Teaching laboratories and small clinics need a bench microscope for stained slides in transmitted light. One person looks through two eyepieces while others follow the same picture on a touch screen that the microscope carries. We need a trinocular compound microscope with a built-in camera and tablet.

Users sit at it for hours, change slides often and carry it between rooms. A hand may rest on the stage without losing focus. Dimming the light must not stripe the camera picture. Laboratories already own objectives, eyepieces and cameras, so the standard interfaces are fixed.

| Item | Target or limit |
|---|---|
| Volume | 2,000 a year |
| Factory cost | at most 450 euros |
| Mass | at most 6.5 kg |
| Height, under a shelf | at most 680 mm |
| Magnification | 40x to 1000x in four steps |
| Objectives | RMS 20.32 x 0.706 mm, 45 mm parfocal, 160 mm tube |
| Eyepieces, photo tube | 23.2 mm |
| Camera | C-mount 25.4 x 0.794 mm, sensor at 17.526 mm |
| Slide | 76 x 26 x 1 mm |
| Slide travel | at least 60 x 40 mm |
| Stage drop from focus | at least 15 mm |
| Fine focus division | at most 3 µm |
| Hand on middle of stage | 20 N, must not sink |
| Eye spacing | 55 to 68 mm, no refocusing |
| Correction for one eye | at least ±4 dioptres |
| Screen diagonal | at least 8 inches |
| Screen tapped with 1 N | picture stays sharp at every magnification |
| Supply | 100 to 240 V, earthed |
| Stability | 10 degrees tilt, IEC 61010-1 |
| Surroundings | 5 to 40 °C, wiped with 70% ethanol |

The designer's answer:

## What loads the focus

The worst load on the focus drive is a 20 N hand plus about 15 N of stage and condenser: 35 N. The picture must also stand a finger on the screen, which sits high, and the focus error allowed is tiny. At 40x/0.65 the depth of field is 0.55 / 0.65² = 1.3 µm, and at 100x it is less.

## The main choices

| Question | Taken | Alternative | Why it loses |
|---|---|---|---|
| What moves to focus | stage | head and nosepiece | the slide would carry head and camera, and every touch on the eyepieces would load it |
| Coarse drive | worm | pinion on the knob shaft | with a 4 mm pinion radius a brake must hold 35 x 4 = 140 N mm; the worm sees 22 |
| Eye spacing | housings swing about the beam | tubes slide apart | from 55 to 68 mm each path grows by 6.5 mm, so users must refocus |
| Eyepieces and camera | fixed splitter | sliding prism | only one party would see the picture at a time |
| Screen | on the photo tube | own post | a post spares the optics the taps, but adds a structure and a joint to the cost; the check at the end overturns this |
| Stand | hollow aluminium | grey iron | at equal walls iron weighs 2.6 times as much; 0.7 kg is all the margin there is |

The camera mount lies 424 mm above the bench. With the screen lying wide, the top is at 614 mm. Standing on end it would reach 667 mm and put the finger 26.5 mm higher.

## A stand that is light and still stiff

Base and arm are one die-casting with walls of about 4 mm, cored from below and from the back. An open channel bends and twists easily, so a 3 mm cast cover closes the arm to a box with ten M3 screws. The guide sits on four machined pads, so that screwing it down doesn't bow it.

The feet are 56 mm apart in front and 136 mm behind. If the centre of mass lies 50 mm behind the optical axis, the side line of the feet is 44 mm away, and 10 degrees of tilt allows a height of 44 / tan 10° = 250 mm. Where it really lies must still be worked out, with the post included.

## Focus that stays put and moves by microns

A single-start worm drives an 18-tooth wheel. Its 45-tooth, module 0.5 pinion lifts the rack by π x 0.5 x 45 / 18 = 3.93 mm a turn. The 35 N load puts 35 x 3.93 / 2π = 22 N mm on the worm. The 40 N spring washer at the knob gives about 40 x 0.1 x 6 = 24 N mm of drag, and friction in the worm adds to it. Even if friction is only 0.05 throughout, the worm passes on about 8 N mm and the washer holds 12.

For fine focus, a 3 mm shaft rolls three 12 mm balls against two sprung races. They roll on the races at an effective radius of 2 mm, so the reduction is 7.5 x (1 + 6/2) / 1.5 = 20. One fine turn is 0.196 mm; 100 divisions give 1.96 µm each. A second gear train would add backlash at the most sensitive place.

The rack stops against the ends of a slot in the guide. If someone forces the knob there, a ring between wheel and pinion slips at 1.4 N m, which is 124 N at the rack. The 63.5 mm carriage stays inside the 100 mm guide over the whole 21 mm stroke, and a gib takes up its play.

## Scanning under a lens 0.3 mm away

The upper plate runs 50 mm fore and aft on a dovetail, and a bar in it carries the slide 70 mm across. Two coaxial knobs hang where the hand rests: 50.3 mm a turn for the plate, 28.3 mm for the bar. The 100x front lens works 0.3 mm above the slide, so holder plate and arm are 1 mm thick like the slide, and the arm's pivot is set back. The plate lies 0.25 mm above the table, though, which leaves 0.05 mm under the lens: it must sit lower, or a tolerance sum must prove the gap.

Four objectives sit in a turret tilted by 20 degrees: the working one hangs plumb and the opposite one leans away by 40. The 40x and 100x have noses that slide back 2.5 mm if they meet the slide.

## One beam for two eyes and a camera

A splitter sends part of the light straight up through a 0.5x relay lens and the rest into tubes 30 degrees above the level. Each eye lies 38 mm from the hinge. Swinging from 39.2 to 80.7 degrees gives 2 x 38 x sin a = 48 to 75 mm. The left eyepiece rides on a threaded ring with 3.1 mm of travel each way.

## Light and mains

I take a 5 W LED, because a halogen lamp would put several times that heat into the base. The dimmer, whose circuit isn't in the model yet, is to pulse it at about 100 kHz, so that each line of the camera's picture averages many pulses. Mains runs through a fused inlet and the switch to a bought isolated supply, and no farther; stand and bottom plate are both earthed.

## Materials and processes at 2,000 a year

| Pieces | Material | Process | What it asks of the shape |
|---|---|---|---|
| Stand, arm cover, head and eyepiece housings | aluminium A380 | die-cast; seats machined, except on the cover | draft, one open side, even walls |
| Guide, carriage, stage plates, condenser slides, camera box | aluminium 6061 | milled, anodised | room for the dovetail cutter |
| Eyepieces, most tubes, knobs of stage, condenser and head | aluminium 6061 | turned, anodised | bores that step down from one end |
| Racks, worm wheel, bearings, turret, hinge axle | brass C360 | turned, milled, teeth cut | run-out for the cutters |
| Worm, most pinions | stainless 303 | turned, teeth cut | run-out at both ends |
| Races; fine shaft | 100Cr6; stainless 420 | hardened, ground | stock for grinding |
| Focus and dimmer knobs, tablet shells, head cap | ABS | moulded | draft, thin walls |
| Bottom plate; slide holder plate and arm | galvanised steel; stainless 304 | laser-cut, bent where needed | one thickness |
| Slide holder's cap | zinc | die-cast | draft, cored inside |

The cost aim decides the split. A casting tool pays for the stand, which would otherwise be several machined and painted pieces. Sheet parts are laser-cut, since 2,000 a year hardly carries press tools.

Lenses, prisms, iris, LED, supply, inlet, switch, display, computer, sensor, balls and spring washers are bought.

## Order of assembly

1. Build wheel, pinion, carriage, gib and rack on the guide; screw it to the stand.
2. Fit the left bearing, turn the worm into mesh, then add the right bearing, fine shaft, races, balls and knobs. Close the arm.
3. Build lamp and supply on the bottom plate; connect the earths and close the base.
4. Fit condenser, stage, nosepiece and objectives.
5. Build the head with its prisms and clamp it on; add eyepieces, photo tube and camera.

## Check against the brief

| Target | Verdict |
|---|---|
| Cost | not costed, so 450 euros isn't shown: all pieces, post included, must be priced before release; served by the cast stand, laser-cut sheet and bought modules |
| Mass; height | 5.8 kg and 614 mm as drawn; to be checked again with post, thicker plate and hood |
| Magnification | met: 4x, 10x, 40x and 100x with 10x eyepieces |
| Standard interfaces, slide | met: RMS 20.32 x 0.706 mm, 45 mm parfocal, 160 mm tube with a lens for the 27 mm that the head adds, 23.2 mm eyepieces and photo tube, C-mount 25.4 x 0.794 mm, sensor at 17.526 mm, slide 76 x 26 x 1 mm |
| Slide travel | met: 70 x 50 mm, 60 x 40 asked |
| Stage drop | met: 7.5 + 12 = 19.5 mm, 15 asked |
| Fine division | met: 1.96 µm, 3 allowed; about half a division of lost motion, to be tested |
| 20 N on the stage | missed at 40x and 100x, to be tested at 10x: the drive holds, since the knob's drag and the worm's friction together exceed the load's torque and the ring slips only at 124 N, but the 6.5 mm stage plate bends by 20 x 50³ / (3 x 69,000 x 2,060) = 0.006 mm |
| Eye spacing | met: 48 to 75 mm, 55 to 68 asked; swinging leaves each path's length alone |
| Eye correction | met: 3.1 / 0.625 = ±5 dioptres, ±4 asked |
| Screen | met: 9.4 inches, 8 asked |
| Sharp while tapped | missed at 40x and 100x: I estimate 3 µm per newton, to be tested |
| Stripes, tilt, supply range, temperature, ethanol | to be tested |
| Long use, slide changes, carrying | the arm has a ribbed grip; all three to be tried with users |

The blur under a finger or a resting hand ends when either lifts, but it misses the brief. The screen must move to its own post on the stand, which adds cost; tapping and tilt are then to be tested with it. The 6.5 mm stage plate must become thicker: by how much has to be worked out together with the give of carriage and guide, and the weight of plate and post comes out of the 0.7 kg margin.

Other trade-offs are a separate 12 V adapter for the tablet, covers that keep out dust but not liquid, and a head that turns all round only with the eyepieces set wide apart. Because liquid could reach the mains in the base, an insulating hood must shield inlet, switch and supply from drips, to be proved by a spill test.

I haven't yet put post, thicker plate, hood or dimmer circuit into the model that follows, and I won't release it until all four are in and the slide holder's gap under the lens is settled.

design.py (build123d, millimetres) builds the pieces and their assembly, and ends with product, the parts list, where each made piece names the folder of its shop programs. Its other words: bodies: what moves as one, the first standing still; joins: how the copies of a body hold; joints: a tree, each at 0 in the pose drawn; stops: copies that meet at the end of a range; couples: gears, screws, belts and cables; followers: pushed along until they touch; springs: their two ends; cables: drawn only; order: each copy with the way it comes from, and how far; show: about six seconds of the product at work; beside: lies by the product; planet: wheels on a carrier; yearly: how many are made in a year; spec: the ratings, loads, sizes and flows of such a product. Part 1 of 4:

FILE: design.py
"""Digital trinocular microscope with a tablet camera. The optical axis is x = y = 0; the user sits at -y."""
from functools import cache
from math import acos, asin, atan, copysign, cos, degrees, pi, radians, sin, sqrt, tan

from build123d import *


CUT, KEEP = Mode.SUBTRACT, Mode.INTERSECT
UP, DOWN, LEFT, RIGHT, FORE, AFT = (0, 0, 1), (0, 0, -1), (-1, 0, 0), (1, 0, 0), (0, -1, 0), (0, 1, 0)
PLAY, PRESS, WAVE_GAP = 0.05, 0.03, 0.6
GIB, FILM, MESH = 3, 0.005, 0.07  # a gib, the grease that is left once it is set, and how far the stage's racks are set into mesh
PITCH, CLEAR = {2: 0.4, 2.5: 0.45, 3: 0.5, 4: 0.7}, {2: 2.4, 2.5: 2.9, 3: 3.4, 4: 4.5}
DOVETAIL, MODULE, BACKLASH, TICK = 60, 0.5, 0.05, 0.12
RMS, PARFOCAL, C_MOUNT, EYEPIECE_D = (20.32, 0.706), 45, (25.4, 0.794), 23.2  # standard faces

# Stand
WALL, BASE_Z, SEAT_Z = 4, 10, 250
NOSE_R, NOSE_Y, SHOULDER_Z, DECK_Z = 42, -25, 50, 55.5
COLUMN_X, COLUMN_Y, COLUMN_Z = 29.5, 70.5, 162
NECK_R, SOCKET_D, SOCKET_Z, BOWL_Z, CLAMP_Z, LUG_ANGLES = 33.5, 56, 239.5, 243, 246, (150, 210)
# Sections of base and arm: front y, z; back y, z; half width at front and back; place of the flare; corner radii
TRUNK = [(-31, 6, 181, 6, 39.5, 90, 0.48, 12, 38), (-31, 26, 176.5, 26, 39, 86, 0.48, 12, 35), (-27, 46, 172, 46, 38.5, 80, 0.48, 12, 32),
         (-12, 66, 167, 66, 38.5, 72, 0.48, 12, 28), (14, 86, 162, 86, 38.5, 63, 0.46, 11, 23), (44, 106, 157, 106, 38, 54, 0.44, 10, 19),
         (73, 126, 152, 126, 35.5, 46, 0.42, 9, 15), (96, 145, 147, 146, 33, 39.5, 0.42, 8, 12), (106, 162, 140, 168, 31, 34, 0.45, 7, 9),
         (105, 179, 127, 191, 30.5, 31.5, 0.5, 7, 7), (96, 197, 112, 211, 30.5, 31, 0.5, 6.5, 6.5), (81, 215, 93, 230, 30.5, 31, 0.5, 6, 6),
         (62, 229, 68, 244, 30.5, 31, 0.5, 5, 5), (42, 237, 44, 249, 30.5, 31, 0.5, 4.5, 4.5), (24, 238, 24, 249.5, 30.5, 31, 0.5, 4.5, 4.5),
         (6, 238, 6, 249.5, 30.5, 31, 0.5, 4.5, 4.5)]
SCOOP = [(26, 113, 53, 14), (33, 126, 48.5, 14), (46, 133, 45, 14), (66, 136, 42, 13), (96, 138, 38, 12)]  # x, back wall's y, floor's z, radius
GRIP_RIBS = [(106.2, 177), (102.4, 187), (97.2, 196.5), (90.8, 205.5), (83.2, 213.8)]
HATCH_X, HATCH_Y, HATCH_Z, CORE_JOINT = 26, (25, 135), (178, 280), 170  # opening in the arm's back, for the core
COVER_T, HATCH_SCREWS = 3, [(x, y, z) for x in (-19, 19) for y, z in ((36, 243.5), (62, 239.5), (82, 229.5), (102, 212), (120, 188.5))]
FEET = [(side * x, y) for x, y in ((28, -32), (68, 160)) for side in (-1, 1)]

# Lamp and supply
SHEET, PANEL_X, PANEL_Y, PANEL_Z, PANEL_MID = 1.5, 46, 171, 50, 32
FLOOR_Z = BASE_Z + SHEET
PLATE_EDGE = [(37.2, NOSE_Y), (36.5, 12), (42.5, 37), (52, 57.5), (69.5, 86.5), (78.5, 106), (83, 128), (83.5, 150), (76.5, 164.5), (63, 171.5), (PANEL_X, 173)]
INLET_X, SWITCH_X, POT_X, POT_LUG = -24, 8, 32, 7.8
THROW, BLADE_THROW, BLADE, CRADLE_Z, TERMINAL_Y = 20, 30, (4.8, 10, 0.5), -8.5, 3.5  # the switch's rocker and its contact blade
TOGGLE_D, TOGGLE_TRAVEL, TOGGLE_SEAT, TOGGLE_COIL, TOGGLE_WIRE, TOGGLE_SPRING = 3.6, 0.7, 1.5, 2.8, 0.4, 8  # the rocker's plunger and its spring
TOGGLE_REACH = (-CRADLE_Z * cos(radians(BLADE_THROW / 2)) - BLADE[2] - TOGGLE_D / 2) / cos(radians((THROW + BLADE_THROW) / 2))  # from the rocker's pivot to the centre of the plunger's nose
EARTH, STAND_EARTH = (-50, 130), (-45, 92, 28)  # the stud on the bottom plate, and the boss that bonds the stand to it
BASE_BOSSES = [(x, y, FLOOR_Z) for x, y in FEET] + [STAND_EARTH]
FIN_H, SINK_H, SINK_L, SINK_SCREWS, LED_SCREWS = 14, 19, 40, [(-20, 0), (20, 0)], [(4, 8.5), (-4, -8.5)]
SUPPLY_Y, SUPPLY_SCREWS = 92, [(0, 65), (0, 119)]
BOARD, BOARD_AT, BOARD_HOLES = (48, 56, 1.6), (47, 124, BASE_Z + 6), [(-17.5, -17.5), (17.5, 17.5), (-17.5, 17.5), (17.5, -17.5)]
SUPPLY_PADS, LED_PADS, POT_PADS = [(-9, -16), (-4.2, -16)], [(9, -16), (4.2, -16)], [(2.54 * k - 8, 18) for k in (1, 0, -1)]
COLLECTOR_THREAD, COLLECTOR_H = (35, 1.5), 21.5

# Focus
GUIDE_X, GUIDE_Y, GUIDE_BACK, GUIDE_Z = 25, 70, 79, (58, 158)
GUIDE_SCREWS = [(x, z) for x in (-9, 9) for z in (65, 151)]
GUIDE_PAD_D, GUIDE_PAD_H = 10, 0.5  # the guide lies on four spot-faced pads
WAY_X, WAY_Y, FOCUS_GIB_SCREWS = 15, 74.5, (76, 102, 128)  # greased dovetail with a gib
CARRIAGE_Y, CARRIAGE_Z, FOCUS_RANGE = 50, 71.5, (-12, 9)  # the slide is in focus 1.5 below the top stop
FOCUS_Y, FOCUS_Z, KNOB_X, COARSE_H, FINE_H = 95, 102, 30, 23, 15
WORM_MODULE, WORM_D, WHEEL_TEETH, PINION_TEETH, WHEEL_X = 1, 12, 18, 45, 6
WHEEL_Z, LEAD_ANGLE = FOCUS_Z + (WORM_D + WORM_MODULE * WHEEL_TEETH) / 2, degrees(atan(WORM_MODULE / WORM_D))
RACK_X, RACK_HALF, RACK_BACK, RACK_Z = WHEEL_X - MODULE * PINION_TEETH / 2, 14.5, GUIDE_BACK + 5.5, WHEEL_Z + 2.5
RACK_SCREWS = [(RACK_X - 4, RACK_Z + z) for z in (-9, 9)]
BEARING_X, NUT_THREAD = COLUMN_X - 0.3, (29, 1)
BEARINGS = {-1: (24, 43, 19), 1: (16, 31, 13)}  # the worm's bearings, by side: pilot, flange, radius of the two screws
WHEEL_BORE, SLIP_RING = 8, (12, 10.5)  # the ring slips at the stops, and so saves the teeth
FINE_D, BALL_D, FINE_RATIO, PIN_D, PIN_HOLE = 3, 12, 20, 2.5, 2.48  # ball reducer
ORBIT = (FINE_D + BALL_D) / 2
PIN_R = ORBIT / 2 + sqrt(((BALL_D + PIN_D) / 2 + FILM) ** 2 - 0.75 * ORBIT ** 2)  # the pins are picked to fit between the balls: half a division of lost motion
KNOB_PILOT, KNOB_SCREWS = 8, [(7 * cos(radians(a)), 7 * sin(radians(a))) for a in (60, 180, 300)]
FINE_HUB_D, FINE_BOSS, FINE_SCREW_Z, FINE_SCREW_ANGLE = 8.4, 8.3, 6.3, 191.25
BALL_X, RACE_HALF, FLANGE_X, HUB_X = -38.4, 7.4, -23, 32.6
RACE_SLOPE = (FINE_D + BALL_D) / (FINE_D * (FINE_RATIO - 1) - BALL_D)  # cosine of the balls' contact angle

# Stage
STAGE_X, STAGE_Y, STAGE_Z, CHANNEL_Z, TABLE_Z = 65, (-59, 54), 135, 141.5, 152
LOWER_X, LOWER_BACK, STAGE_SCREWS = 43.5, 68, [(x, 60) for x in (-17, 0, 17)]
X_RANGE, Y_RANGE, X_STOP, Y_STOP = (-43, 27), (-34.5, 15.5), 30, (-30, -25)
WINDOW_X, WINDOW_Y = 15.5, (-Y_RANGE[1] - 11.5, -Y_RANGE[0] + 11.5)  # clears the raised condenser over the whole travel
POST, POST_THREAD, X_TEETH, Y_TEETH = (55, 38.5), (12, 0.75), 18, 32
BAR_X, BAR_STEM, BAR_Z, BAR_FOOT = (-35, 101), (44, 50.4), (146.5, 149.5), POST[1] + MODULE * (X_TEETH / 2 - 1) - MESH
X_GIB_T, X_GIB_Z, X_GIB_SCREWS, Y_GIB_SCREWS = 1, 150, (-35, -5, 25, 55), (-20, 12, 44)
BAR_Y, BAR_WALL = sum(BAR_STEM) / 2, BAR_STEM[1] + X_GIB_T
HOLDER_Z, HOLDER_T = TABLE_Z + 0.25, 1  # as thin as the slide, so that it passes under an objective in focus
Y_RACK_X, Y_RACK_SPAN, Y_RACK_SCREWS = POST[0] - MODULE * Y_TEETH / 2 + MESH, (-3, 59), [(39.5, 3), (39.5, 51)]
VERNIER_Y, VERNIER_SCREWS = (-32, -14), [(40, -27.5), (40, -18.5)]
BARREL_Z, Y_KNOB_Z, POST_END, X_KNOB_Z, X_KNOB_TOP = 90, (80, 101), 81, 66, 79.3
SLIDE, SLIDE_CORNER = (76, 26, 1), (46, 13)  # standard microscope slide
HOLDER_SCREWS, PIVOT, ARM_RANGE = [(-20, BAR_Y), (46, BAR_Y)], (-58, 38), (-30, 3)
CAP_D, CAP_H, CAP_ROOM, PIVOT_D, END_FLOAT = 17.5, 5.5, 4.2, 3, 0.03  # low and set back, so that the objectives swing over it
CAP_EARS, EAR_T, TAB_BEND, HOLDER_KNURL = (5, 85), 2, (15, 25), (4, 8)
COIL_R, COIL_WIRE, COIL_TURNS, COIL_PITCH, COIL_LEG, COIL_ANGLE = 3, 0.7, 4, 0.8, 5.5, -36
Y_TICKS = [((STAGE_X - 0.5, y), (STAGE_X - (2.2 if y % 5 else 3), y)) for y in range(-43, 18)]
X_TICKS = [((x, BAR_WALL + 0.2), (x, BAR_WALL + (1.6 if x % 5 else 2.4))) for x in range(-30, 51)]
HOLDER_TICKS = [((14 + 0.9 * k, BAR_WALL - 0.2), (14 + 0.9 * k, BAR_WALL - (2.2 if k % 5 else 3.2))) for k in range(11)]
VERNIER_TICKS = [((STAGE_X + 0.8, -27 + 0.9 * k), (STAGE_X + (3 if k % 5 else 4), -27 + 0.9 * k)) for k in range(11)]

# Condenser
BLOCK_X, BLOCK_Y, BLOCK_Z, BLOCK_SCREWS = 17, 31, (76, 112), (81.5, 91)
TONGUE_X, TONGUE_Y, TONGUE_Z, TONGUE_SCREWS = 11, (24.5, 35), 80, (84.5, 113.5)
FORK_Z, FORK_SCREWS = (117.5, 124.5), [(-6, 29.5), (6, 29.5)]
CENTRING_Z, CENTRING_ANGLES, CENTRING_HEAD, CENTRING = 120.7, (-30, -150), (13.5, 19.5), 1.1  # two screws move the condenser by this much against a spring plunger
WAIST_D, WAIST_Z = 34, (FORK_Z[0] + 1.5, FORK_Z[0] + 7)  # the cone on which the three tips draw it up against the fork
LIFT_Y, LIFT_Z, LIFT_TEETH, CONDENSER_D, IRIS_THREAD, IRIS_Z, IRIS_GRIP = 41.5, 102, 16, 37, (36, 0.75), (107, 116), 3.6
LIFT_RANGE = (BLOCK_Z[1] - FORK_Z[0], STAGE_Z - FORK_Z[1])  # at the top the front lens is 0.3 under the slide

# Nosepiece
TILT, PORT_R, PORT_DROP, OBJECTIVE_Z, BARREL_KNURL, RIM_Z = 20, 18, 16, 205.5, (-5, -12), (-0.7, -9.5)
NOSEPIECE = Pos(0, 0, OBJECTIVE_Z) * Rot(TILT, 0, 0) * Pos(0, PORT_R, PORT_DROP)
PORTS = [Rot(0, 0, 90 * k) * Pos(0, -PORT_R, -PORT_DROP) * Rot(-TILT, 0, 0) for k in range(4)]
DISH_SCREWS, TURRET_TOP, TURRET_END = [(-18, 0), (18, 0), (0, 13)], -6, -20.5
STUD_D, STUD_HEAD = 6, 11  # the turret's journal; its shoulder seats on the dish
DETENT_Z, DETENT_R, DETENT_ANGLE, ROLLER_D, DETENT_SPRING = -2.3, 26.9, 45, 3, 11
NOTCH_ANGLE, NOTCH_ROOT, NOTCH_Z, PORT_FACE = 38, 1, -4.5, 24  # the roller lies on the two flanks of a vee
STOP_THREAD, NOSE_TRAVEL, NOSE_SPRING = (15, 0.75), 2.5, 20

# Head
INCLINE, BEAM_Z, FACE, HEAD_X, HEAD_Y, HEAD_TOP = 30, 265, 36, 32, (-38, 32), 311
HINGE = Pos(0, 0, BEAM_Z) * Rot(90 - INCLINE, 0, 0) * Pos(0, 0, FACE)
HEAD_ARC = [(-24, 300), (2, 292.5), (32, 267)]
HEAD_SCREWS, PRISM_Z = [(x, y) for x in (-16.5, 16.5) for y in (-10, 10)], 253
HEAD_Z, SPIGOT_D, HEAD_SCREW_L, HEAD_KNOB_L = SEAT_Z + 2, 31, 31, 16
CONE_D = SOCKET_D - 5.4  # with the thumbscrew backed off over three turns, the head slides out from under the two lugs
DIOPTER_KNURL, DIOPTER_TRAVEL, DIOPTER_SCREW_Z, DIOPTER_GROOVE = (17, 24), 3.1, 8.1, 25.6  # 5 diopters each way
DIOPTER_SPAN = (18.5, DIOPTER_SCREW_Z + 1 + DIOPTER_TRAVEL)  # the tube's thread; the ring's stop screw meets its lower end
AXLE_D, HINGE_SCREWS = 34, [(x, y) for x in (-8.7, 8.7) for y in (-8.7, 8.7)]
DIAL_THREAD, TUBE_THREAD, DIOPTER_THREAD = (31, 0.75), (25, 0.75), (29, 1.5)
HUB_R, WING_R, EYE_R, WING_H, LID_T, DIAL_TOP, TUBE_H = 21, 19.5, 38, 56, 4, 63, 26
SPACING, SPACING_RANGE, LID_SCREWS = 50, (48, 75), [(22, 16.3), (25, -15.8)]
SWING, SWING_RANGE = degrees(asin(SPACING / 2 / EYE_R)), [degrees(asin(s / 2 / EYE_R)) for s in SPACING_RANGE]
FIELD_LENS_D, FIELD_STOP_D = 21, 21.5  # seats in the eyepiece
PRISM, PRISM_JOINT, PRISM_SEAT, STOP_HEIGHT = 16, 22, {-1: 11, 1: 34}, {-1: 14, 1: 42}  # by side
SEAT_STOCK, SEAT_CUT, SEAT_MILL, INDEX_ANGLE = 0.3, (0, 32), 10, 49
DIAL_TICKS = [((side * 20.3 * cos(a), 20.3 * sin(a)), (side * r * cos(a), r * sin(a))) for side in (-1, 1)
              for a, r in [(asin(s / 2 / EYE_R) + radians(INDEX_ANGLE - 90), 17.5 if s % 5 else 15.5) for s in (*range(SPACING_RANGE[0], 71, 2), SPACING_RANGE[1])]]

# Camera
PORT_THREAD, PHOTO_THREAD, PORT_TOP, RING_TOP, COLLAR_Z, MOUNT_Z = (30, 1), (25, 0.75), 344, 358.5, (398.5, 412), 424
PHOTO_SEAT, PHOTO_NECK, PHOTO_TRAVEL = 400.5, 28, 5  # this seat lies as far from the objective as the eyepieces' seats, glass allowed for
CAMERA = Pos(0, 0, MOUNT_Z) * Rot(0, 0, 41)
BOX, BOX_H, BOX_FLOOR, SENSOR_Z = 40.5, 44, 18.5, 17.526
BOX_SCREWS, BOX_LID_SCREWS, SENSOR_SCREWS, CABLE_Z = [(x, z) for x in (-11, 11) for z in (23, 38)], [(-17.7, 0), (17.7, 0)], [(-11, -11), (11, 11)], 30
TABLET_W, TABLET_H, SEAM, TABLET_T, SHELL, SCREEN = 230, 177, 9, 15, 2, (191, 143)
TABLET_UP = 13 + TABLET_H / 2
TABLET = CAMERA * Pos(0, -BOX / 2, TABLET_UP) * Rot(90, 0, 0)
SHELL_SCREWS, COMPUTER_SCREWS = [(x, y) for x in (-107.5, 107.5) for y in (-35, 62)], [(x, -70) for x in (-92, -35, 35, 98)]
COMPUTER_Z, SHELL_SEAT, SPINE_T = (6, 7.2), 7, 3
JACK_X, JACK_Z, KEY_Y, SOCKETS_Y = -105, 5.5, -68.5, -60


def at(point, way=UP, x=None):
    """A place whose z axis points along way."""
    return Location(Plane(origin=point, x_dir=x, z_dir=way))


def polar(r, angle, *z):
    return (r * cos(radians(angle)), r * sin(radians(angle)), *z)


def block(x0, x1, y0, y1, z0, z1):
    return Solid.make_box(x1 - x0, y1 - y0, z1 - z0, Plane((x0, y0, z0)))


def rod(d, length, start=(0, 0, 0), way=UP, draft=0):
    """A round bar or hole from start along way; with draft it widens as it goes."""
    plane = Plane(origin=start, z_dir=way)
    return Solid.make_cone(d / 2, d / 2 + length * tan(radians(draft)), length, plane) if draft else Solid.make_cylinder(d / 2, length, plane)


def prism(corners, along):
    return Solid.extrude(Face(Wire.make_polygon(corners)), along)


def pad(w, h, r, z0, z1, draft=0, centre=(0, 0)):
    """A rounded rectangle, w x h at z0, that narrows by its draft toward z1."""
    lean = abs(z1 - z0) * tan(radians(draft))
    with BuildPart() as part:
        for z, less in ((z0, 0), (z1, lean)):
            with BuildSketch(Plane((*centre, z))):
                RectangleRounded(w - 2 * less, h - 2 * less, r - less)
        loft(ruled=True) if draft else extrude(part.pending_faces[0], z1 - z0)
    return part.part


def tapped(d, depth, start, way):
    """A blind metric thread and the drilled hole below it."""
    return rod(d, depth, start, way) + rod(d - PITCH[d], depth + 3 * PITCH[d], start, way)


def counterbored(d, head, sink, depth, start, way):
    return rod(CLEAR[d], depth, start, way) + rod(head, sink, start, way)


def countersunk(d, depth, start, way):
    """For an ISO 10642 head, 0.1 below the face."""
    return rod(CLEAR[d], depth, start, way) + Solid.make_cone(1.12 * d + 0.1, 0.1, 1.12 * d, Plane(origin=start, z_dir=way))


def turned(*outline, edge=0.25):
    """Revolves an outline of (diameter, z) about z, and breaks its square outside edges."""
    p = [Vector(d / 2, z) for d, z in outline]
    sense, points = sum(a.cross(b).Z for a, b in zip(p, p[1:] + p[:1])), []
    for a, b, c in zip(p[-1:] + p, p, p[1:] + p[:1]):
        u, v = (b - a).normalized(), (c - b).normalized()
        square = edge and b.X and u.cross(v).Z * sense > 0 and abs(u.dot(v)) < 0.1 and min((b - a).length, (c - b).length) > 2.2 * edge
        points += [b - u * edge, b + v * edge] if square else [b]
    with BuildPart() as part:
        with BuildSketch(Plane.XZ):
            Polygon(*points, align=None)
        revolve(axis=Axis.Z)
    return part.part


def tube(d, bore, z0, z1, edge=0.25):
    return turned((bore, z0), (d, z0), (d, z1), (bore, z1), edge=edge)


def male(thread, tip, root):
    """Outline of an outside thread, from its tip to the relief at its shoulder."""
    d, pitch = thread
    end = root + max(1.5 * pitch, 1) * (1 if tip > root else -1)
    return [(d, tip), (d, end), (d - 1.4 * pitch, end), (d - 1.4 * pitch, root)]


def female(thread, mouth, end):
    """Outline of an inside thread, from its mouth to the floor behind its run-out."""
    d, pitch = thread
    return [(d, mouth), (d, end), (d - pitch, end), (d - pitch, end + 2 * pitch * (1 if end > mouth else -1))]


def dovetail(half, depth):
    """Corners of a dovetail that widens from its root at v = 0 to v = depth."""
    wide = half + depth / tan(radians(DOVETAIL))
    return [(-half, 0), (half, 0), (wide, depth), (-wide, depth)]


def gibbed(half, depth):
    """Corners of a dovetail's channel, with room for a gib on the left."""
    return [(u - GIB / 2, v) for u, v in dovetail(half + GIB / 2, depth)]


def gib_section(half, depth):
    return [(-half - v / tan(radians(DOVETAIL)) - t, v) for v, t in ((0.1, 0), (0.1, GIB), (depth - 0.1, GIB), (depth - 0.1, 0))]


def gib_seat(half, depth):
    """The floor of the dimples, on which a gib's screws bear."""
    return -half - depth / 2 / tan(radians(DOVETAIL)) - GIB + 1.1


def ticks(lines, z):
    """Engraved vee lines."""
    ends = [(Vector(*a, z), Vector(*b, z)) for a, b in lines]
    across = [(b - a).normalized().cross(Vector(UP)) * TICK for a, b in ends]
    return [prism([a + n, a - n, a - Vector(0, 0, TICK)], b - a) for (a, b), n in zip(ends, across)]


def gear(teeth, z0, z1, module=MODULE, helix=0):
    """Involute teeth, 20 degrees; at mid width one tooth points along +x."""
    r = module * teeth / 2
    base, root, tip = r * cos(radians(20)), r - 1.25 * module, r + module
    involute = lambda q: degrees(tan(acos(min(base / q, 1))) - acos(min(base / q, 1)))
    half = lambda q: degrees((pi * module - BACKLASH * module / MODULE * 2) / 4 / r) + involute(r) - involute(q)
    twist, low, edges = degrees((z1 - z0) * tan(radians(helix)) / r), max(base, root), []
    for k in range(teeth):
        mid = 360 * k / teeth - twist / 2
        rise, fall = ([polar(q, mid + s * half(q), z0) for q in (low, (low + tip) / 2, tip)] for s in (-1, 1))
        gap = [fall[0], *([polar(root, mid + half(low), z0), polar(root, mid + 360 / teeth - half(low), z0)] if root < low else []), polar(low, mid + 360 / teeth - half(low), z0)]
        edges += [Edge.make_three_point_arc(*rise), Edge.make_line(rise[2], fall[2]), Edge.make_three_point_arc(*fall[::-1]), *map(Edge.make_line, gap, gap[1:])]
    face = Face(Wire(edges))
    return Solid.extrude_linear_with_rotation(face, (0, 0, z0), (0, 0, z1 - z0), twist) if helix else Solid.extrude(face, (0, 0, z1 - z0))


def rack_gaps(place, first, last):
    """Tooth gaps along x of place, counted from its origin on the pitch line; the teeth point along its z."""
    half = lambda z: (pi * MODULE / 2 + BACKLASH) / 2 + z * tan(radians(20))
    gap = prism([(s * half(z), -8, z) for s, z in ((-1, MODULE + 0.1), (-1, -1.25 * MODULE), (1, -1.25 * MODULE), (1, MODULE + 0.1))], (0, 16, 0))
    return [place * Pos(k * pi * MODULE, 0, 0) * gap for k in range(first, last + 1)]


# ---------------------------------------------------------------- Stand

def ring(row, front, side, back):
    """One section of the trunk, drawn in by the three walls; front and back are crowned for draft."""
    yf, zf, yb, zb, a, b, flare, rf, rb = row
    start, run = Vector(0, yf, zf), Vector(0, yb - yf, zb - zf)
    v0, v1 = front, run.length - back
    a, b, rf, rb = a - side, b - side, max(rf - max(side, front), 0.8), max(rb - max(side, back), 0.8)
    e, f = v0 + 0.03 * (a - rf), v1 - 0.03 * (b - rb)
    mid = min(max(flare * run.length, e + rf + 0.1), f - rb - 0.1)
    half = [[(a - rf, e), (a, e + 0.03 * rf), (a, e + rf)], [(a, e + rf), (a, mid), (b, mid), (b, f - rb)], [(b, f - rb), (b, f - 0.03 * rb), (b - rb, f)]]
    crown = lambda u, v, top: [(-u, v), (-0.1 * u, 0.9 * top + 0.1 * v), (0, top), (0.1 * u, 0.9 * top + 0.1 * v), (u, v)]
    curves = [crown(a - rf, e, v0), *half, crown(b - rb, f, v1)[::-1], *([(-u, v) for u, v in c[::-1]] for c in half[::-1])]
    return Wire([Edge.make_bezier(*(start + run.normalized() * v + Vector(u, 0, 0) for u, v in c)) for c in curves])


@cache
def trunk(front=0, side=0, back=0):
    return Solid.make_loft([ring(row, front, side, back) for row in TRUNK])


def scoops(wall):
    """The hollows for the hands beside the column; their floors sink toward the front."""
    wires = []
    for x, y, z, r in SCOOP:
        x, y, z, lean = x - 0.6 * wall, y + 0.65 * wall, z - 0.85 * wall, (1.3, 1.2, 0.9) if wall else (-32, -1.5, -1)
        p = [(x - 0.002 * wall * (w - z), v, w) for v, w in ((y + lean[0], 172), (y + lean[1], 160), (y + lean[2], 135), (y, z + r), (y, z), (y - r, z + 0.5), (70, z + 3), (15, z + 3), (-45, z - 42), (-45, 172))]
        wires.append(Wire([Edge.make_bezier(p[0], p[1], p[2], p[2], p[3]), Edge.make_bezier(*p[3:6]), Edge.make_bezier(*p[5:9]), Edge.make_line(*p[8:]), Edge.make_line(p[9], p[0])]))
    right = Solid.make_loft(wires)
    return right, right.mirror(Plane.YZ), block(wall / 2 - 27, 27 - wall / 2, -60, 100 + wall, 40 - wall, 172)


def crowned(half, y0, y1, z0, z1):  # draft on the deck and the column
    """A block whose top falls 1.5 degrees to each side."""
    eave = z1 - half * tan(radians(1.5))
    roof = Edge.make_bezier((-half, y0, eave), (-half / 20, y0, z1), (0, y0, z1), (half / 20, y0, z1), (half, y0, eave))
    rest = Wire.make_polygon([(half, y0, eave), (half, y0, z0), (-half, y0, z0), (-half, y0, eave)], close=False)
    return Solid.extrude(Face(Wire([roof, *rest.edges()])), (0, y1 - y0, 0))


def deck(inset, top, edge, end=130):
    """The round nose, and the ledge that runs back from it along the column."""
    x, y = polar(NOSE_R - inset, 2)
    back = x - (end - NOSE_Y - y) * tan(radians(2))
    with BuildPart() as part:
        with BuildSketch(Plane.XY.offset(BASE_Z - 5)):
            with BuildLine():
                ThreePointArc((-x, NOSE_Y + y), (0, NOSE_Y - NOSE_R + inset), (x, NOSE_Y + y))
                Polyline((x, NOSE_Y + y), (back, end), (-back, end), (-x, NOSE_Y + y))
            make_face()
        extrude(amount=top, taper=1)
        add(crowned(50, -80, 150, 0, top), mode=KEEP)
        fillet([e for e in part.faces().sort_by(Axis.Z)[-1].edges() if e.center().Y < end - 5], edge)
    return part.part


@cache
def stand_body():
    column = crowned(COLUMN_X, COLUMN_Y - 2, 123, 30, COLUMN_Z)
    column = column.fillet(4, [e for e in column.edges().filter_by(Axis.Y) if e.center().Z > 100])
    column &= Rot(90, 0, 0) * crowned(40, 0, 200, -150, -COLUMN_Y)
    neck = Solid.make_loft([Wire.make_circle(NECK_R, Plane.XY.offset(SEAT_Z)), Wire.make_circle(NECK_R, Plane.XY.offset(240)), NOSEPIECE * Wire.make_circle(30)], True)
    rib = turned((0, -24), (1.5, -23), (4, 0), (1.5, 23), (0, 24))
    with BuildPart() as part:
        add(trunk())
        add(scoops(0), mode=CUT)
        for feature in (deck(0, SHOULDER_Z, 4), deck(4.5, DECK_Z, 3, 128), column, neck, [at((0, y, z), RIGHT) * rib for y, z in GRIP_RIBS]):
            add(feature)
        split(bisect_by=Plane.XY.offset(BASE_Z))
    return part.part


@cache
def base_room():
    """The hollow of base and column, with the notch for the rear panel."""
    bosses = [rod(8, 50, foot, UP, 1) for foot in BASE_BOSSES] + [rod(43, 8, (0, 0, DECK_Z - 6.5), UP, 3)]
    with BuildPart() as part:
        add(trunk(WALL, WALL, WALL))
        add([*scoops(WALL), block(-99, 99, -99, 199, CORE_JOINT, 300)], mode=CUT)
        add(deck(3.5, SHOULDER_Z - 3.5, 2))
        add(deck(8.5, DECK_Z - 3.5, 2, 128))
        add(pad(51, 53, 4, 20, COLUMN_Z - WALL - 0.5, 0.8, (0, GUIDE_BACK + 3.5 + 26.5)))
        add(pad(2 * PANEL_X + 2.5, 40, 2, BASE_Z - 4, PANEL_Z + 0.5, 1, (0, PANEL_Y + 5)))
        add(bosses, mode=CUT)
    return part.part


def hatch(gap=0):
    """Upright room for the opening, from the neck to a ledge at its lower end."""
    (a, b), (ledge, top), w = HATCH_Y, HATCH_Z, 2 * (HATCH_X - gap)
    neck = rod(2 * (NECK_R - 0.7 + gap), 60, (0, 0, top + 1), DOWN, 0.7)
    return pad(w, b - a - 2 * gap, 4 - gap, top, CORE_JOINT - 2, 0.7, (0, (a + b) / 2)) + pad(w, 30, 4, top, ledge + gap, 0.7, (0, b)) - neck


@cache
def arm_room():
    bosses = [pad(16, 8, 3.9, z, CORE_JOINT - 5, -1, (x + copysign(4, x), y)) for x, y, z in HATCH_SCREWS]
    webs = [pad(3, 80, 1, SEAT_Z, 190, -1, (x, 60)) & trunk(0, 0, COVER_T + 0.5) for x in (-7, 7)]
    return (hatch() & trunk(WALL, 0, -8)).cut(*bosses, *webs)


@cache
def neck_room():
    bowl = Solid.make_loft([Wire.make_circle(28.5, Plane.XY.offset(BOWL_Z)), NOSEPIECE * Wire.make_circle(26, Plane.XY.offset(WALL))], True)
    return (bowl & rod(SOCKET_D - 2, 40, (0, 0, BOWL_Z), DOWN, -1.5)) + rod(18, 26, (0, 0, BOWL_Z - 6), DOWN, -1.5)


@cache
def guide_room(stock=0):
    """The recess for the focus guide, its pads with their stock, and the window for its gears."""
    face = Plane.XZ.location
    recess = pad(2 * GUIDE_X + 1, GUIDE_Z[1] - GUIDE_Z[0] + 1, 1, -COLUMN_Y + 1, -GUIDE_BACK - GUIDE_PAD_H, 1.5, (0, sum(GUIDE_Z) / 2))
    pads = [rod(GUIDE_PAD_D, 1 + stock, (x, GUIDE_BACK + 1, z), FORE, -5) for x, z in GUIDE_SCREWS]
    return face * recess + face * pad(36, 56, 3, -GUIDE_BACK + 1, -GUIDE_BACK - 8, 2, (2.5, WHEEL_Z)) - pads


@cache
def stand_shell():
    with BuildPart() as part:
        add(stand_body())
        for room in (base_room(), arm_room(), neck_room(), guide_room()):
            add(room, mode=CUT)
    return part.part


def make_stand():
    with BuildPart() as part:
        add(stand_shell())
        add([rod(SOCKET_D, 12, (0, 0, SOCKET_Z)), rod(COLLECTOR_THREAD[0], 12, (0, 0, DECK_Z - 10))], mode=CUT)
        for side, (pilot, flange, r) in BEARINGS.items():
            seat = at((side * BEARING_X, FOCUS_Y, FOCUS_Z), (side, 0, 0), UP)
            add([seat * cut for cut in (rod(flange + 1, 2), rod(pilot, 8, way=DOWN), *(rod(2.5, 6, (x, 0, 0), DOWN) for x in (-r, r)))], mode=CUT)
        add([rod(4, 14, polar(26, a, CLAMP_Z), polar(1, a, 0)) for a in (0, *LUG_ANGLES)], mode=CUT)
        add([NOSEPIECE * rod(CLEAR[3], WALL + 2, (x, y, -1)) for x, y in DISH_SCREWS], mode=CUT)
        add([rod(4, 7, (x, GUIDE_BACK - 1, z), AFT) for x, z in GUIDE_SCREWS], mode=CUT)
        add([tapped(4, 10, foot, UP) for foot in BASE_BOSSES], mode=CUT)
        add([tapped(3, 6, seat, DOWN) for seat in HATCH_SCREWS], mode=CUT)
    return part.part


def make_arm_cover():  # screwed down along both edges, it closes the arm to a box
    with BuildPart() as part:
        add((hatch(0.25) & trunk(6, 0, 0)) - trunk(-3, -3, COVER_T))
        split(bisect_by=Plane.XY.offset(HATCH_Z[0] + 0.25))
        add([rod(9.5, 22, seat, UP, 1) & trunk(0, 0, 1) for seat in HATCH_SCREWS])
        add([Pos(seat) * (rod(6.2, 20, (0, 0, COVER_T), UP, 2) + rod(CLEAR[3], 5, (0, 0, -1))) for seat in HATCH_SCREWS], mode=CUT)
    return part.part


# ---------------------------------------------------------------- Lamp

def plate_floor():
    """The flat part of the bottom plate."""
    left = [(-x, y) for x, y in PLATE_EDGE[::-1]]
    with BuildSketch() as floor:
        with BuildLine():
            FilletPolyline(*PLATE_EDGE, *left, radius=10)
            ThreePointArc(left[-1], (0, NOSE_Y - PLATE_EDGE[0][0]), PLATE_EDGE[0])
        make_face()
        with Locations((0, PANEL_Y - 2 * SHEET)):
            Rectangle(2 * PANEL_X + 4, 10, align=(Align.CENTER, Align.MIN), mode=CUT)
            with Locations((-PANEL_X - 1, 0), (PANEL_X + 1, 0)):  # reliefs of the bend
                SlotOverall(6, 2, 90, mode=CUT)
        standoffs = [(BOARD_AT[0] + x, BOARD_AT[1] + y) for x, y in BOARD_HOLES]
        for places, d in ((FEET, CLEAR[4]), (SINK_SCREWS + SUPPLY_SCREWS, CLEAR[3]), (standoffs, 4.2), ([EARTH], 4)):
            with Locations(places):
                Circle(d / 2, mode=CUT)
        with Locations([(x, y) for x in (-12, -4, 4, 12) for y in (-32, 0, 32)]):
            SlotOverall(24, 3, 90, mode=CUT)
    return floor.sketch


def plate_panel():
    """The rear panel, as x against z: cut-outs for a fused C14 inlet, a rocker switch and the dimmer."""
    with BuildSketch() as panel:
        Polygon((-PANEL_X, FLOOR_Z + SHEET), (PANEL_X, FLOOR_Z + SHEET), (PANEL_X, PANEL_Z), (-PANEL_X, PANEL_Z), align=None)
        fillet(panel.vertices().group_by(Axis.Y)[-1], 2)
        for x, w, h in ((INLET_X, 31.5, 27.5), (SWITCH_X, 13, 19.2)):
            with Locations((x, PANEL_MID)):
                RectangleRounded(w, h, 0.5, mode=CUT)
        for x, d in ((POT_X, 7.2), (POT_X - POT_LUG, 3)):
            with Locations((x, PANEL_MID)):
                Circle(d / 2, mode=CUT)
    return panel.sketch


def make_bottom_plate():
    bend = at((-PANEL_X, PANEL_Y - 2 * SHEET, FLOOR_Z + SHEET), RIGHT, DOWN)
    with BuildPart() as part:
        extrude(Pos(0, 0, BASE_Z) * plate_floor(), SHEET, dir=UP)
        extrude(Plane.XZ.offset(-PANEL_Y) * plate_panel(), SHEET, dir=FORE)
        add(bend * (Solid.make_cylinder(2 * SHEET, 2 * PANEL_X, angle=90) - rod(2 * SHEET, 2 * PANEL_X)))
    return part.part


def sink_outline():
    gaps = [(x + dx, z) for x in range(-20, 21, 8) for dx, z in ((-3, 0), (-2.8, FIN_H - 0.8), (-2, FIN_H), (2, FIN_H), (2.8, FIN_H - 0.8), (3, 0))]
    return [(-25, 0), *gaps, (25, 0), (25, SINK_H), (-25, SINK_H)]


def make_heat_sink():
    with BuildPart() as part:
        with BuildSketch(Plane.XZ):
            Polygon(*sink_outline(), align=None)
        extrude(amount=SINK_L / 2, both=True)
        add([rod(3, SINK_H, (x, y, 0)) for x, y in SINK_SCREWS + LED_SCREWS], mode=CUT)
    return part.part


def make_dimmer_board():
    with BuildPart() as part:
        with BuildSketch():
            Rectangle(*BOARD[:2])
            with Locations(BOARD_HOLES):
                Circle(1.6, mode=CUT)
        extrude(amount=BOARD[2])
    return part.part


def flutes(count, d, depth, low, high):
    """Round grooves, depth deep, along a cone from (radius, z) low to high."""
    run = Vector(high[0] - low[0], 0, high[1] - low[1])
    return [Rot(0, 0, 360 * k / count) * rod(d, run.length + 2, (low[0] + d / 2 - depth, 0, low[1]), run) for k in range(count)]


def ribs(count, width, low, high, proud=0.7):
    """Grip ribs that grow out of a cone at (radius, z) low, with draft, and end at high."""
    skin = turned(*[(2 * (r + off), z) for (r, z), off in ((low, -0.5), (low, proud), (high, proud), (high, -0.5))], edge=0)
    rib = pad(10, width, width / 2 - 0.1, low[1], high[1], 0.7, (low[0] - 5, 0)) & skin
    return [Rot(0, 0, 360 * k / count) * rib for k in range(count)]


def make_dimmer_knob():  # for a 6 mm D shaft
    with BuildPart() as part:
        add(turned((13, 0), (17, 0), (15, 13), (0, 13), (0, 11), (5.95, 11), (5.95, 5), (6.2, 5), (6.4, 0), (9, 0), (9.4, 11), (12, 11), edge=0))
        add(block(1.5, 3.2, -2.7, 2.7, 5, 11.2))
        add(flutes(12, 3, 0.4, (8.35, 2), (7.5, 13)), mode=CUT)
    return part.part


def make_collector():
    d, h = COLLECTOR_THREAD[0], COLLECTOR_H
    with BuildPart() as part:
        add(turned((31, -6), (d, -6), (d, 0), (d + 0.6, h - 5), (40, h - 3.5), (43, 0), (47, 0), (44.5, h - 0.8), (43, h), (40, h), (29, h - 3), (28.8, h - 4.5), (30.4, h - 4.5), edge=0))
        add(flutes(12, 3, 0.35, (23.3, 3), (22.2, h)), mode=CUT)
        add([Rot(0, 0, 15 * k) * rod(1.2, 4.5, (15.6, 0, h - 2.4), (5.5, 0, 3), -3) for k in range(24)], mode=CUT)
    return part.part


# ---------------------------------------------------------------- Focus

FOCUS_GIB = [(gib_seat(WAY_X, WAY_Y - GUIDE_Y), (GUIDE_Y + WAY_Y) / 2, z) for z in FOCUS_GIB_SCREWS]


def make_focus_guide():
    way = [(u, GUIDE_Y + v, GUIDE_Z[0]) for u, v in gibbed(WAY_X, WAY_Y - GUIDE_Y)]
    low, high = RACK_Z - RACK_HALF + FOCUS_RANGE[0], RACK_Z + RACK_HALF + FOCUS_RANGE[1]
    with BuildPart() as part:
        add(block(-GUIDE_X, GUIDE_X, GUIDE_Y, GUIDE_BACK, *GUIDE_Z))
        fillet(part.edges().filter_by(Axis.Y), 1.5)
        add(prism(way, (0, 0, 100)), mode=CUT)
        with BuildSketch(Plane.XZ.offset(-GUIDE_BACK)):  # the ends of this slot stop the rack
            with Locations((RACK_X - 3.25, (low + high) / 2)):
                RectangleRounded(11, high - low, 1.6)
        extrude(amount=6, mode=CUT)
        add([countersunk(4, 5, (x, WAY_Y, z), AFT) for x, z in (*GUIDE_SCREWS, (WHEEL_X, WHEEL_Z))] + [rod(2.5, 8, seat, LEFT) for seat in FOCUS_GIB], mode=CUT)
    return part.part


def make_focus_gib():
    with BuildPart() as part:
        add(prism([(u, GUIDE_Y + v, GUIDE_Z[0] + 2) for u, v in gib_section(WAY_X, WAY_Y - GUIDE_Y)], (0, 0, GUIDE_Z[1] - GUIDE_Z[0] - 4)))
        add([rod(3, GIB, seat, LEFT) for seat in FOCUS_GIB], mode=CUT)
    return part.part


def make_carriage():
    face = GUIDE_Y - FILM
    tongue = [(u, face + v, CARRIAGE_Z) for u, v in dovetail(WAY_X - 2 * FILM, WAY_Y - 0.2 - face)]
    with BuildPart() as part:
        add(block(-GUIDE_X, GUIDE_X, CARRIAGE_Y, face, CARRIAGE_Z, STAGE_Z))
        add(prism(tongue, (0, 0, STAGE_Z - CARRIAGE_Z)))
        add([tapped(4, 11, (x, y, STAGE_Z), DOWN) for x, y in STAGE_SCREWS] + [tapped(4, 10, (0, CARRIAGE_Y, z), AFT) for z in BLOCK_SCREWS], mode=CUT)
        add([tapped(2.5, 7, (x, WAY_Y - 0.2, z), FORE) for x, z in RACK_SCREWS], mode=CUT)
    return part.part


FOCUS_RACK = at((RACK_X, RACK_BACK - 5, WHEEL_Z), RIGHT, UP), -7, 10


def make_focus_rack(teeth=True):
    with BuildPart() as part:
        add(block(RACK_X - 7, RACK_X + MODULE, WAY_Y - 0.2, RACK_BACK, RACK_Z - RACK_HALF, RACK_Z + RACK_HALF))
        add([rod(CLEAR[2.5], 11, (x, RACK_BACK, z), FORE) for x, z in RACK_SCREWS] + teeth * rack_gaps(*FOCUS_RACK), mode=CUT)
    return part.part


WHEEL_BACK = GUIDE_BACK + 0.1 - FOCUS_Y
PINION_SPAN, WHEEL_SPAN = (WHEEL_BACK + 0.4, WHEEL_BACK + 5.4), (-3, 3)


def make_focus_pinion(teeth=True):
    with BuildPart() as part:
        add(tube(MODULE * (PINION_TEETH + 2), SLIP_RING[0], *PINION_SPAN))
        if teeth:
            add(gear(PINION_TEETH, *PINION_SPAN), mode=KEEP)
    return part.part


def make_worm_wheel(teeth=True):
    (a, b), d = WHEEL_SPAN, WORM_MODULE * (WHEEL_TEETH + 2)
    with BuildPart() as part:
        add(turned((WHEEL_BORE, WHEEL_BACK), (SLIP_RING[1], WHEEL_BACK), (SLIP_RING[1], PINION_SPAN[1]), (13.5, PINION_SPAN[1]), (13.5, a), (WHEEL_BORE, a), edge=0))
        add(gear(WHEEL_TEETH, a, b, WORM_MODULE, LEAD_ANGLE) if teeth else rod(d, b - a, (0, 0, a)))
        add(rod(WHEEL_BORE, 10, (0, 0, -5)), mode=CUT)
    return part.part


def slotted(blank, top):
    with BuildPart() as part:
        add(blank)
        add(block(-20, 20, -0.5, 0.5, top - 0.8, top + 1), mode=CUT)
    return part.part


def make_wheel_axle():  # a screw draws it against the guide
    d, z = WHEEL_BORE - PLAY, WHEEL_SPAN[1] - WHEEL_BACK + 0.3
    return slotted(turned((0, 0), (d, 0), (d, z), (11, z), (11, z + 2.5), (0, z + 2.5), edge=0.15) - tapped(4, 10, (0, 0, 0), UP), z + 2.5)


WORM_SPAN, WORM_ROOT = (WHEEL_X - 9, WHEEL_X + 9), WORM_D - 2.5 * WORM_MODULE


def make_worm_shaft(thread=True):  # hollow, for the fine shaft; its flange carries the balls' pins
    (a, b), lead, d = WORM_SPAN, pi * WORM_MODULE, WORM_D + 2 * WORM_MODULE
    width = lambda r: lead / 4 + BACKLASH + (r - WORM_D / 2) * tan(radians(20))
    section = Face(Wire.make_polygon([(r, 0, s * width(r)) for r, s in ((WORM_ROOT / 2, -1), (d / 2 + 0.2, -1), (d / 2 + 0.2, 1), (WORM_ROOT / 2, 1))]))
    groove = Solid.sweep(section, Wire([Edge.make_helix(lead, lead, WORM_D / 2)]), is_frenet=True)
    with BuildPart() as part:
        add(turned((4, FLANGE_X - 6.5), (18.5, FLANGE_X - 6.5), (18.5, FLANGE_X), (15 - PLAY, FLANGE_X), (15 - PLAY, -11), (9, -11), (9, a), (d, a), (d, b), (8 - PLAY, b), (8 - PLAY, 44), (4, 44)))
        for k in range(-4, 4) if thread else ():
            add(Pos(0, 0, WHEEL_X + k * lead) * groove, mode=CUT)
        add([rod(PIN_HOLE, 5, polar(PIN_R, 120 * k + 60, FLANGE_X - 6.5)) for k in range(3)], mode=CUT)
    return part.part


RACE_X, RACE_D, TRACK_D = (BALL_X + RACE_HALF, BALL_X - RACE_HALF), 28 - PLAY, (17.6, 26)
NUT_X = (RACE_X[1] - WAVE_GAP, RACE_X[1] - WAVE_GAP - 3)


def bearing(side, *rest):
    """A bearing of the worm: pilot and flange, then the rest of its outline."""
    pilot, flange, r = BEARINGS[side]
    with BuildPart() as part:
        add(turned(*[(d, side * z) for d, z in ((pilot - 0.02, 21), (pilot - 0.02, BEARING_X), (flange, BEARING_X), (flange, BEARING_X + 2))], *rest))
        add([rod(CLEAR[2.5], 2, (x, 0, side * BEARING_X), (0, 0, side)) for x in (-r, r)], mode=CUT)
    return part.part


def make_reducer_housing():
    return bearing(-1, (33, -BEARING_X - 2), (33, NUT_X[1]), *female(NUT_THREAD, NUT_X[1], NUT_X[0] + 0.8), (28, RACE_X[0]), (19.5, RACE_X[0]),
                   (19.5, FLANGE_X + PLAY), (15, FLANGE_X + PLAY), (15, -12), (19.5, -12), (19.5, -21))


def race_height(d):
    """How far the race's cone lies from the balls' middle plane."""
    lean = sqrt(1 - RACE_SLOPE ** 2)
    return (BALL_D / 2 - (d - FINE_D - BALL_D) / 2 * RACE_SLOPE) / lean


def make_race(stock=0):
    (a, b), d = TRACK_D, RACE_D + 2 * stock
    return turned((a, RACE_HALF), (d, RACE_HALF), (d, race_height(b)), (b - 2 * stock / RACE_SLOPE, race_height(b)), (a, race_height(a) - stock))


def make_reducer_nut():
    with BuildPart() as part:
        add(tube(NUT_THREAD[0], 20, NUT_X[1], NUT_X[0]))
        add([rod(2, 3, (x, 0, NUT_X[1])) for x in (-12, 12)], mode=CUT)
    return part.part


def make_tension_bush():
    return bearing(1, (18, BEARING_X + 2), (18, HUB_X - WAVE_GAP), (8, HUB_X - WAVE_GAP), (8, 21))


PLATE_X, KNOB_END = KNOB_X + COARSE_H - 3, KNOB_X + COARSE_H


def make_knob_hub():
    with BuildPart() as part:
        add(turned((8, HUB_X), (20, HUB_X), (20, PLATE_X), (KNOB_PILOT, PLATE_X), (KNOB_PILOT, KNOB_END), (FINE_D + PLAY, KNOB_END), (FINE_D + PLAY, 45), (8, 45)))
        add([tapped(2.5, 4.5, (x, y, PLATE_X), DOWN) for x, y in KNOB_SCREWS] + [rod(3, 11, (0, 0, 38), RIGHT)], mode=CUT)
    return part.part


def make_carrier_ring(drilled=True):  # ties the pins' outer ends and carries the left knob; the reducer's nut passes over it
    z = 0.5 - RACE_X[1]
    with BuildPart() as part:
        add(turned((3.4, z), (19, z), (19, PLATE_X), (KNOB_PILOT, PLATE_X), (KNOB_PILOT, KNOB_END), (3.4, KNOB_END)))
        if drilled:
            add([rod(2.5, PLATE_X - z, (x, y, z)) for x, y in KNOB_SCREWS] + [rod(PIN_HOLE, PLATE_X - z, polar(PIN_R, 120 * k, z)) for k in range(3)], mode=CUT)
    return part.part


FINE_X = KNOB_END + 0.55
FINE_END = FINE_X + FINE_H - 3


def make_fine_shaft(stock=0):  # plain and ground from end to end
    return tube(FINE_D + stock, 0, -FINE_END, FINE_END)


def make_fine_hub():  # knurled in its knob
    with BuildPart() as part:
        add(tube(FINE_HUB_D, FINE_D + PLAY, 0, FINE_H - 2))
        add(rod(3, 5, (0, 0, FINE_SCREW_Z), polar(1, FINE_SCREW_ANGLE, 0)), mode=CUT)
    return part.part


def make_coarse_knob():
    h = COARSE_H
    with BuildPart() as part:
        add(turned((45, 0), (49, 0), (41.5, h - 1), (39.5, h), (KNOB_PILOT + 0.1, h), (KNOB_PILOT + 0.1, h - 3), (37.5, h - 3), edge=0))
        add(ribs(18, 3.4, (24.1, 2), (21, h - 3)))
        add([rod(CLEAR[2.5], 3, (x, y, h - 3)) for x, y in KNOB_SCREWS], mode=CUT)
    return part.part

def make_fine_knob(drilled=True):
    h, bore = FINE_H, FINE_HUB_D - PRESS
    with BuildPart() as part:
        add(turned((32.5, 0), (37, 0), (36.6, 1), (34, 4.5), (30.5, h), (0, h), (0, h - 2), (bore, h - 2), (bore, h - 5), (bore + 0.1, FINE_BOSS), (12.2, FINE_BOSS), (12.5, h - 2), (26.5, h - 2), edge=0))
        fillet(part.edges().group_by(Axis.Z)[-1], 1.8)
        add(ribs(16, 2.6, (16.85, 5), (15.7, h - 3), 0.5))
        add([Rot(0, 0, 3.6 * k) * prism([(18.3, -0.25, 1.2), (18.3, 0.25, 1.2), (18, 0, 1.2)], (-1.1, 0, 3.4)) for k in range(100)], mode=CUT)
        if drilled:  # for the hub's set screw
            add(rod(CLEAR[3], 10, polar(10, FINE_SCREW_ANGLE, FINE_SCREW_Z), polar(1, FINE_SCREW_ANGLE, 0)), mode=CUT)
    return part.part


# ---------------------------------------------------------------- Stage

def make_lower_plate():
    section = [(u, STAGE_Y[0], STAGE_Z + v) for u, v in dovetail(LOWER_X - FILM, CHANNEL_Z - FILM - STAGE_Z)]
    with BuildPart() as part:
        add(prism(section, (0, LOWER_BACK - STAGE_Y[0], 0)))
        add([rod(CONDENSER_D + 3, 7, (0, 0, STAGE_Z))] + [countersunk(4, 7, (x, y, CHANNEL_Z - FILM), DOWN) for x, y in STAGE_SCREWS], mode=CUT)
        add([rod(3, 7, (x, y, STAGE_Z)) for x, y in (*Y_RACK_SCREWS, *VERNIER_SCREWS, Y_STOP)], mode=CUT)
    return part.part


def stop_slot(centre, travel, turn, z0, z1):
    """The slot in a slide that lets an M3 stop screw at centre pass over its travel."""
    with BuildPart() as part:
        with BuildSketch(Plane((*centre, z0)).rotated((0, 0, turn))):
            with Locations((-sum(travel) / 2, 0)):
                SlotOverall(travel[1] - travel[0] + 3, 3.4)
        extrude(amount=z1 - z0)
    return part.part


SKIRT_Z, POST_TOP, Y_SLOT_Z, X_SLOT_Z, SLOT_FOOT = STAGE_Z + 0.3, STAGE_Z + 6.3, CHANNEL_Z + 2.5, BAR_Z[0] + 1.5, BAR_FOOT - 0.25
Y_GIB = [(gib_seat(LOWER_X, CHANNEL_Z - STAGE_Z), y, (STAGE_Z + CHANNEL_Z) / 2) for y in Y_GIB_SCREWS]
X_GIB = [(x, STAGE_Y[1] - 3, X_GIB_Z) for x in X_GIB_SCREWS]


def make_upper_plate():
    channel = [(u, STAGE_Y[0], STAGE_Z + v) for u, v in gibbed(LOWER_X, CHANNEL_Z - STAGE_Z)]
    with BuildPart() as part:
        add(pad(2 * STAGE_X, STAGE_Y[1] - STAGE_Y[0], 4, SKIRT_Z, TABLE_Z, centre=(0, sum(STAGE_Y) / 2)))
        add(prism(channel, (0, 120, 0)), mode=CUT)
        with BuildSketch(Plane((0, sum(WINDOW_Y) / 2, TABLE_Z))):
            SlotOverall(WINDOW_Y[1] - WINDOW_Y[0], 2 * WINDOW_X, 90)
        extrude(amount=-12, mode=CUT)
        add([block(-70, 70, BAR_STEM[0], BAR_WALL, BAR_Z[0], TABLE_Z), block(-70, 70, SLOT_FOOT, BAR_Y, *BAR_Z)], mode=CUT)
        add([rod(CLEAR[2.5], 9, (-STAGE_X, y, z), RIGHT) for _, y, z in Y_GIB], mode=CUT)
        add([rod(2.5, 12, seat, LEFT) for seat in Y_GIB] + [rod(2, 3, seat, AFT) for seat in X_GIB], mode=CUT)
        add([stop_slot(Y_STOP, Y_RANGE, 90, CHANNEL_Z, Y_SLOT_Z), rod(3, 6, (X_STOP, BAR_Y, CHANNEL_Z))], mode=CUT)
        add(rod(POST_THREAD[0], 7, (*POST, SKIRT_Z)) + rod(POST_THREAD[0] - POST_THREAD[1], BAR_Z[1] + 0.5 - SKIRT_Z, (*POST, SKIRT_Z)), mode=CUT)
        add(ticks(X_TICKS + Y_TICKS, TABLE_Z), mode=CUT)
    return part.part


def make_y_gib():
    with BuildPart() as part:
        add(prism([(u, STAGE_Y[0] + 4, STAGE_Z + v) for u, v in gib_section(LOWER_X, CHANNEL_Z - STAGE_Z)], (0, STAGE_Y[1] - STAGE_Y[0] - 8, 0)))
        add([rod(3, GIB, seat, LEFT) for seat in Y_GIB], mode=CUT)
    return part.part


def make_x_gib():
    with BuildPart() as part:
        add(block(1 - STAGE_X, STAGE_X - 1, BAR_STEM[1], BAR_WALL, TABLE_Z - 5.2, TABLE_Z - 0.2))
        add([rod(2.5, 1, seat, AFT) for seat in X_GIB], mode=CUT)
    return part.part


X_RACK = at((POST[0], BAR_FOOT + MODULE, BAR_Z[0]), FORE, RIGHT), -19, 29


def make_x_bar(teeth=True):
    with BuildPart() as part:
        add(block(*BAR_X, BAR_FOOT, BAR_Y, BAR_Z[0] + FILM, BAR_Z[1] - PLAY / 2))
        add(block(*BAR_X, BAR_STEM[0] + FILM, BAR_STEM[1] - FILM, BAR_Z[0] + FILM, HOLDER_Z))
        add([stop_slot((X_STOP, BAR_Y), X_RANGE, 0, BAR_Z[0], X_SLOT_Z)] + [rod(3, 9, (x, y, BAR_Z[0])) for x, y in HOLDER_SCREWS], mode=CUT)
        if teeth:
            add(rack_gaps(*X_RACK), mode=CUT)
    return part.part


Y_RACK = at((Y_RACK_X, POST[1], STAGE_Z), RIGHT, AFT), -25, 12


def make_y_rack(teeth=True):
    with BuildPart() as part:
        add(block(36, Y_RACK_X + MODULE, *Y_RACK_SPAN, STAGE_Z - 5, STAGE_Z))
        add([rod(CLEAR[3], 5, (x, y, STAGE_Z), DOWN) for x, y in Y_RACK_SCREWS] + teeth * rack_gaps(*Y_RACK), mode=CUT)
    return part.part


def make_vernier():
    x = STAGE_X + 0.3
    with BuildPart() as part:
        with BuildSketch(Plane.XZ.offset(-VERNIER_Y[1])):
            Polygon((36.5, STAGE_Z - 4), (x + 5, STAGE_Z - 4), (x + 5, TABLE_Z), (x, TABLE_Z), (x, STAGE_Z), (36.5, STAGE_Z), align=None)
        extrude(amount=VERNIER_Y[1] - VERNIER_Y[0], dir=FORE)
        add([rod(CLEAR[3], 4, (u, v, STAGE_Z), DOWN) for u, v in VERNIER_SCREWS] + ticks(VERNIER_TICKS, TABLE_Z), mode=CUT)
    return part.part
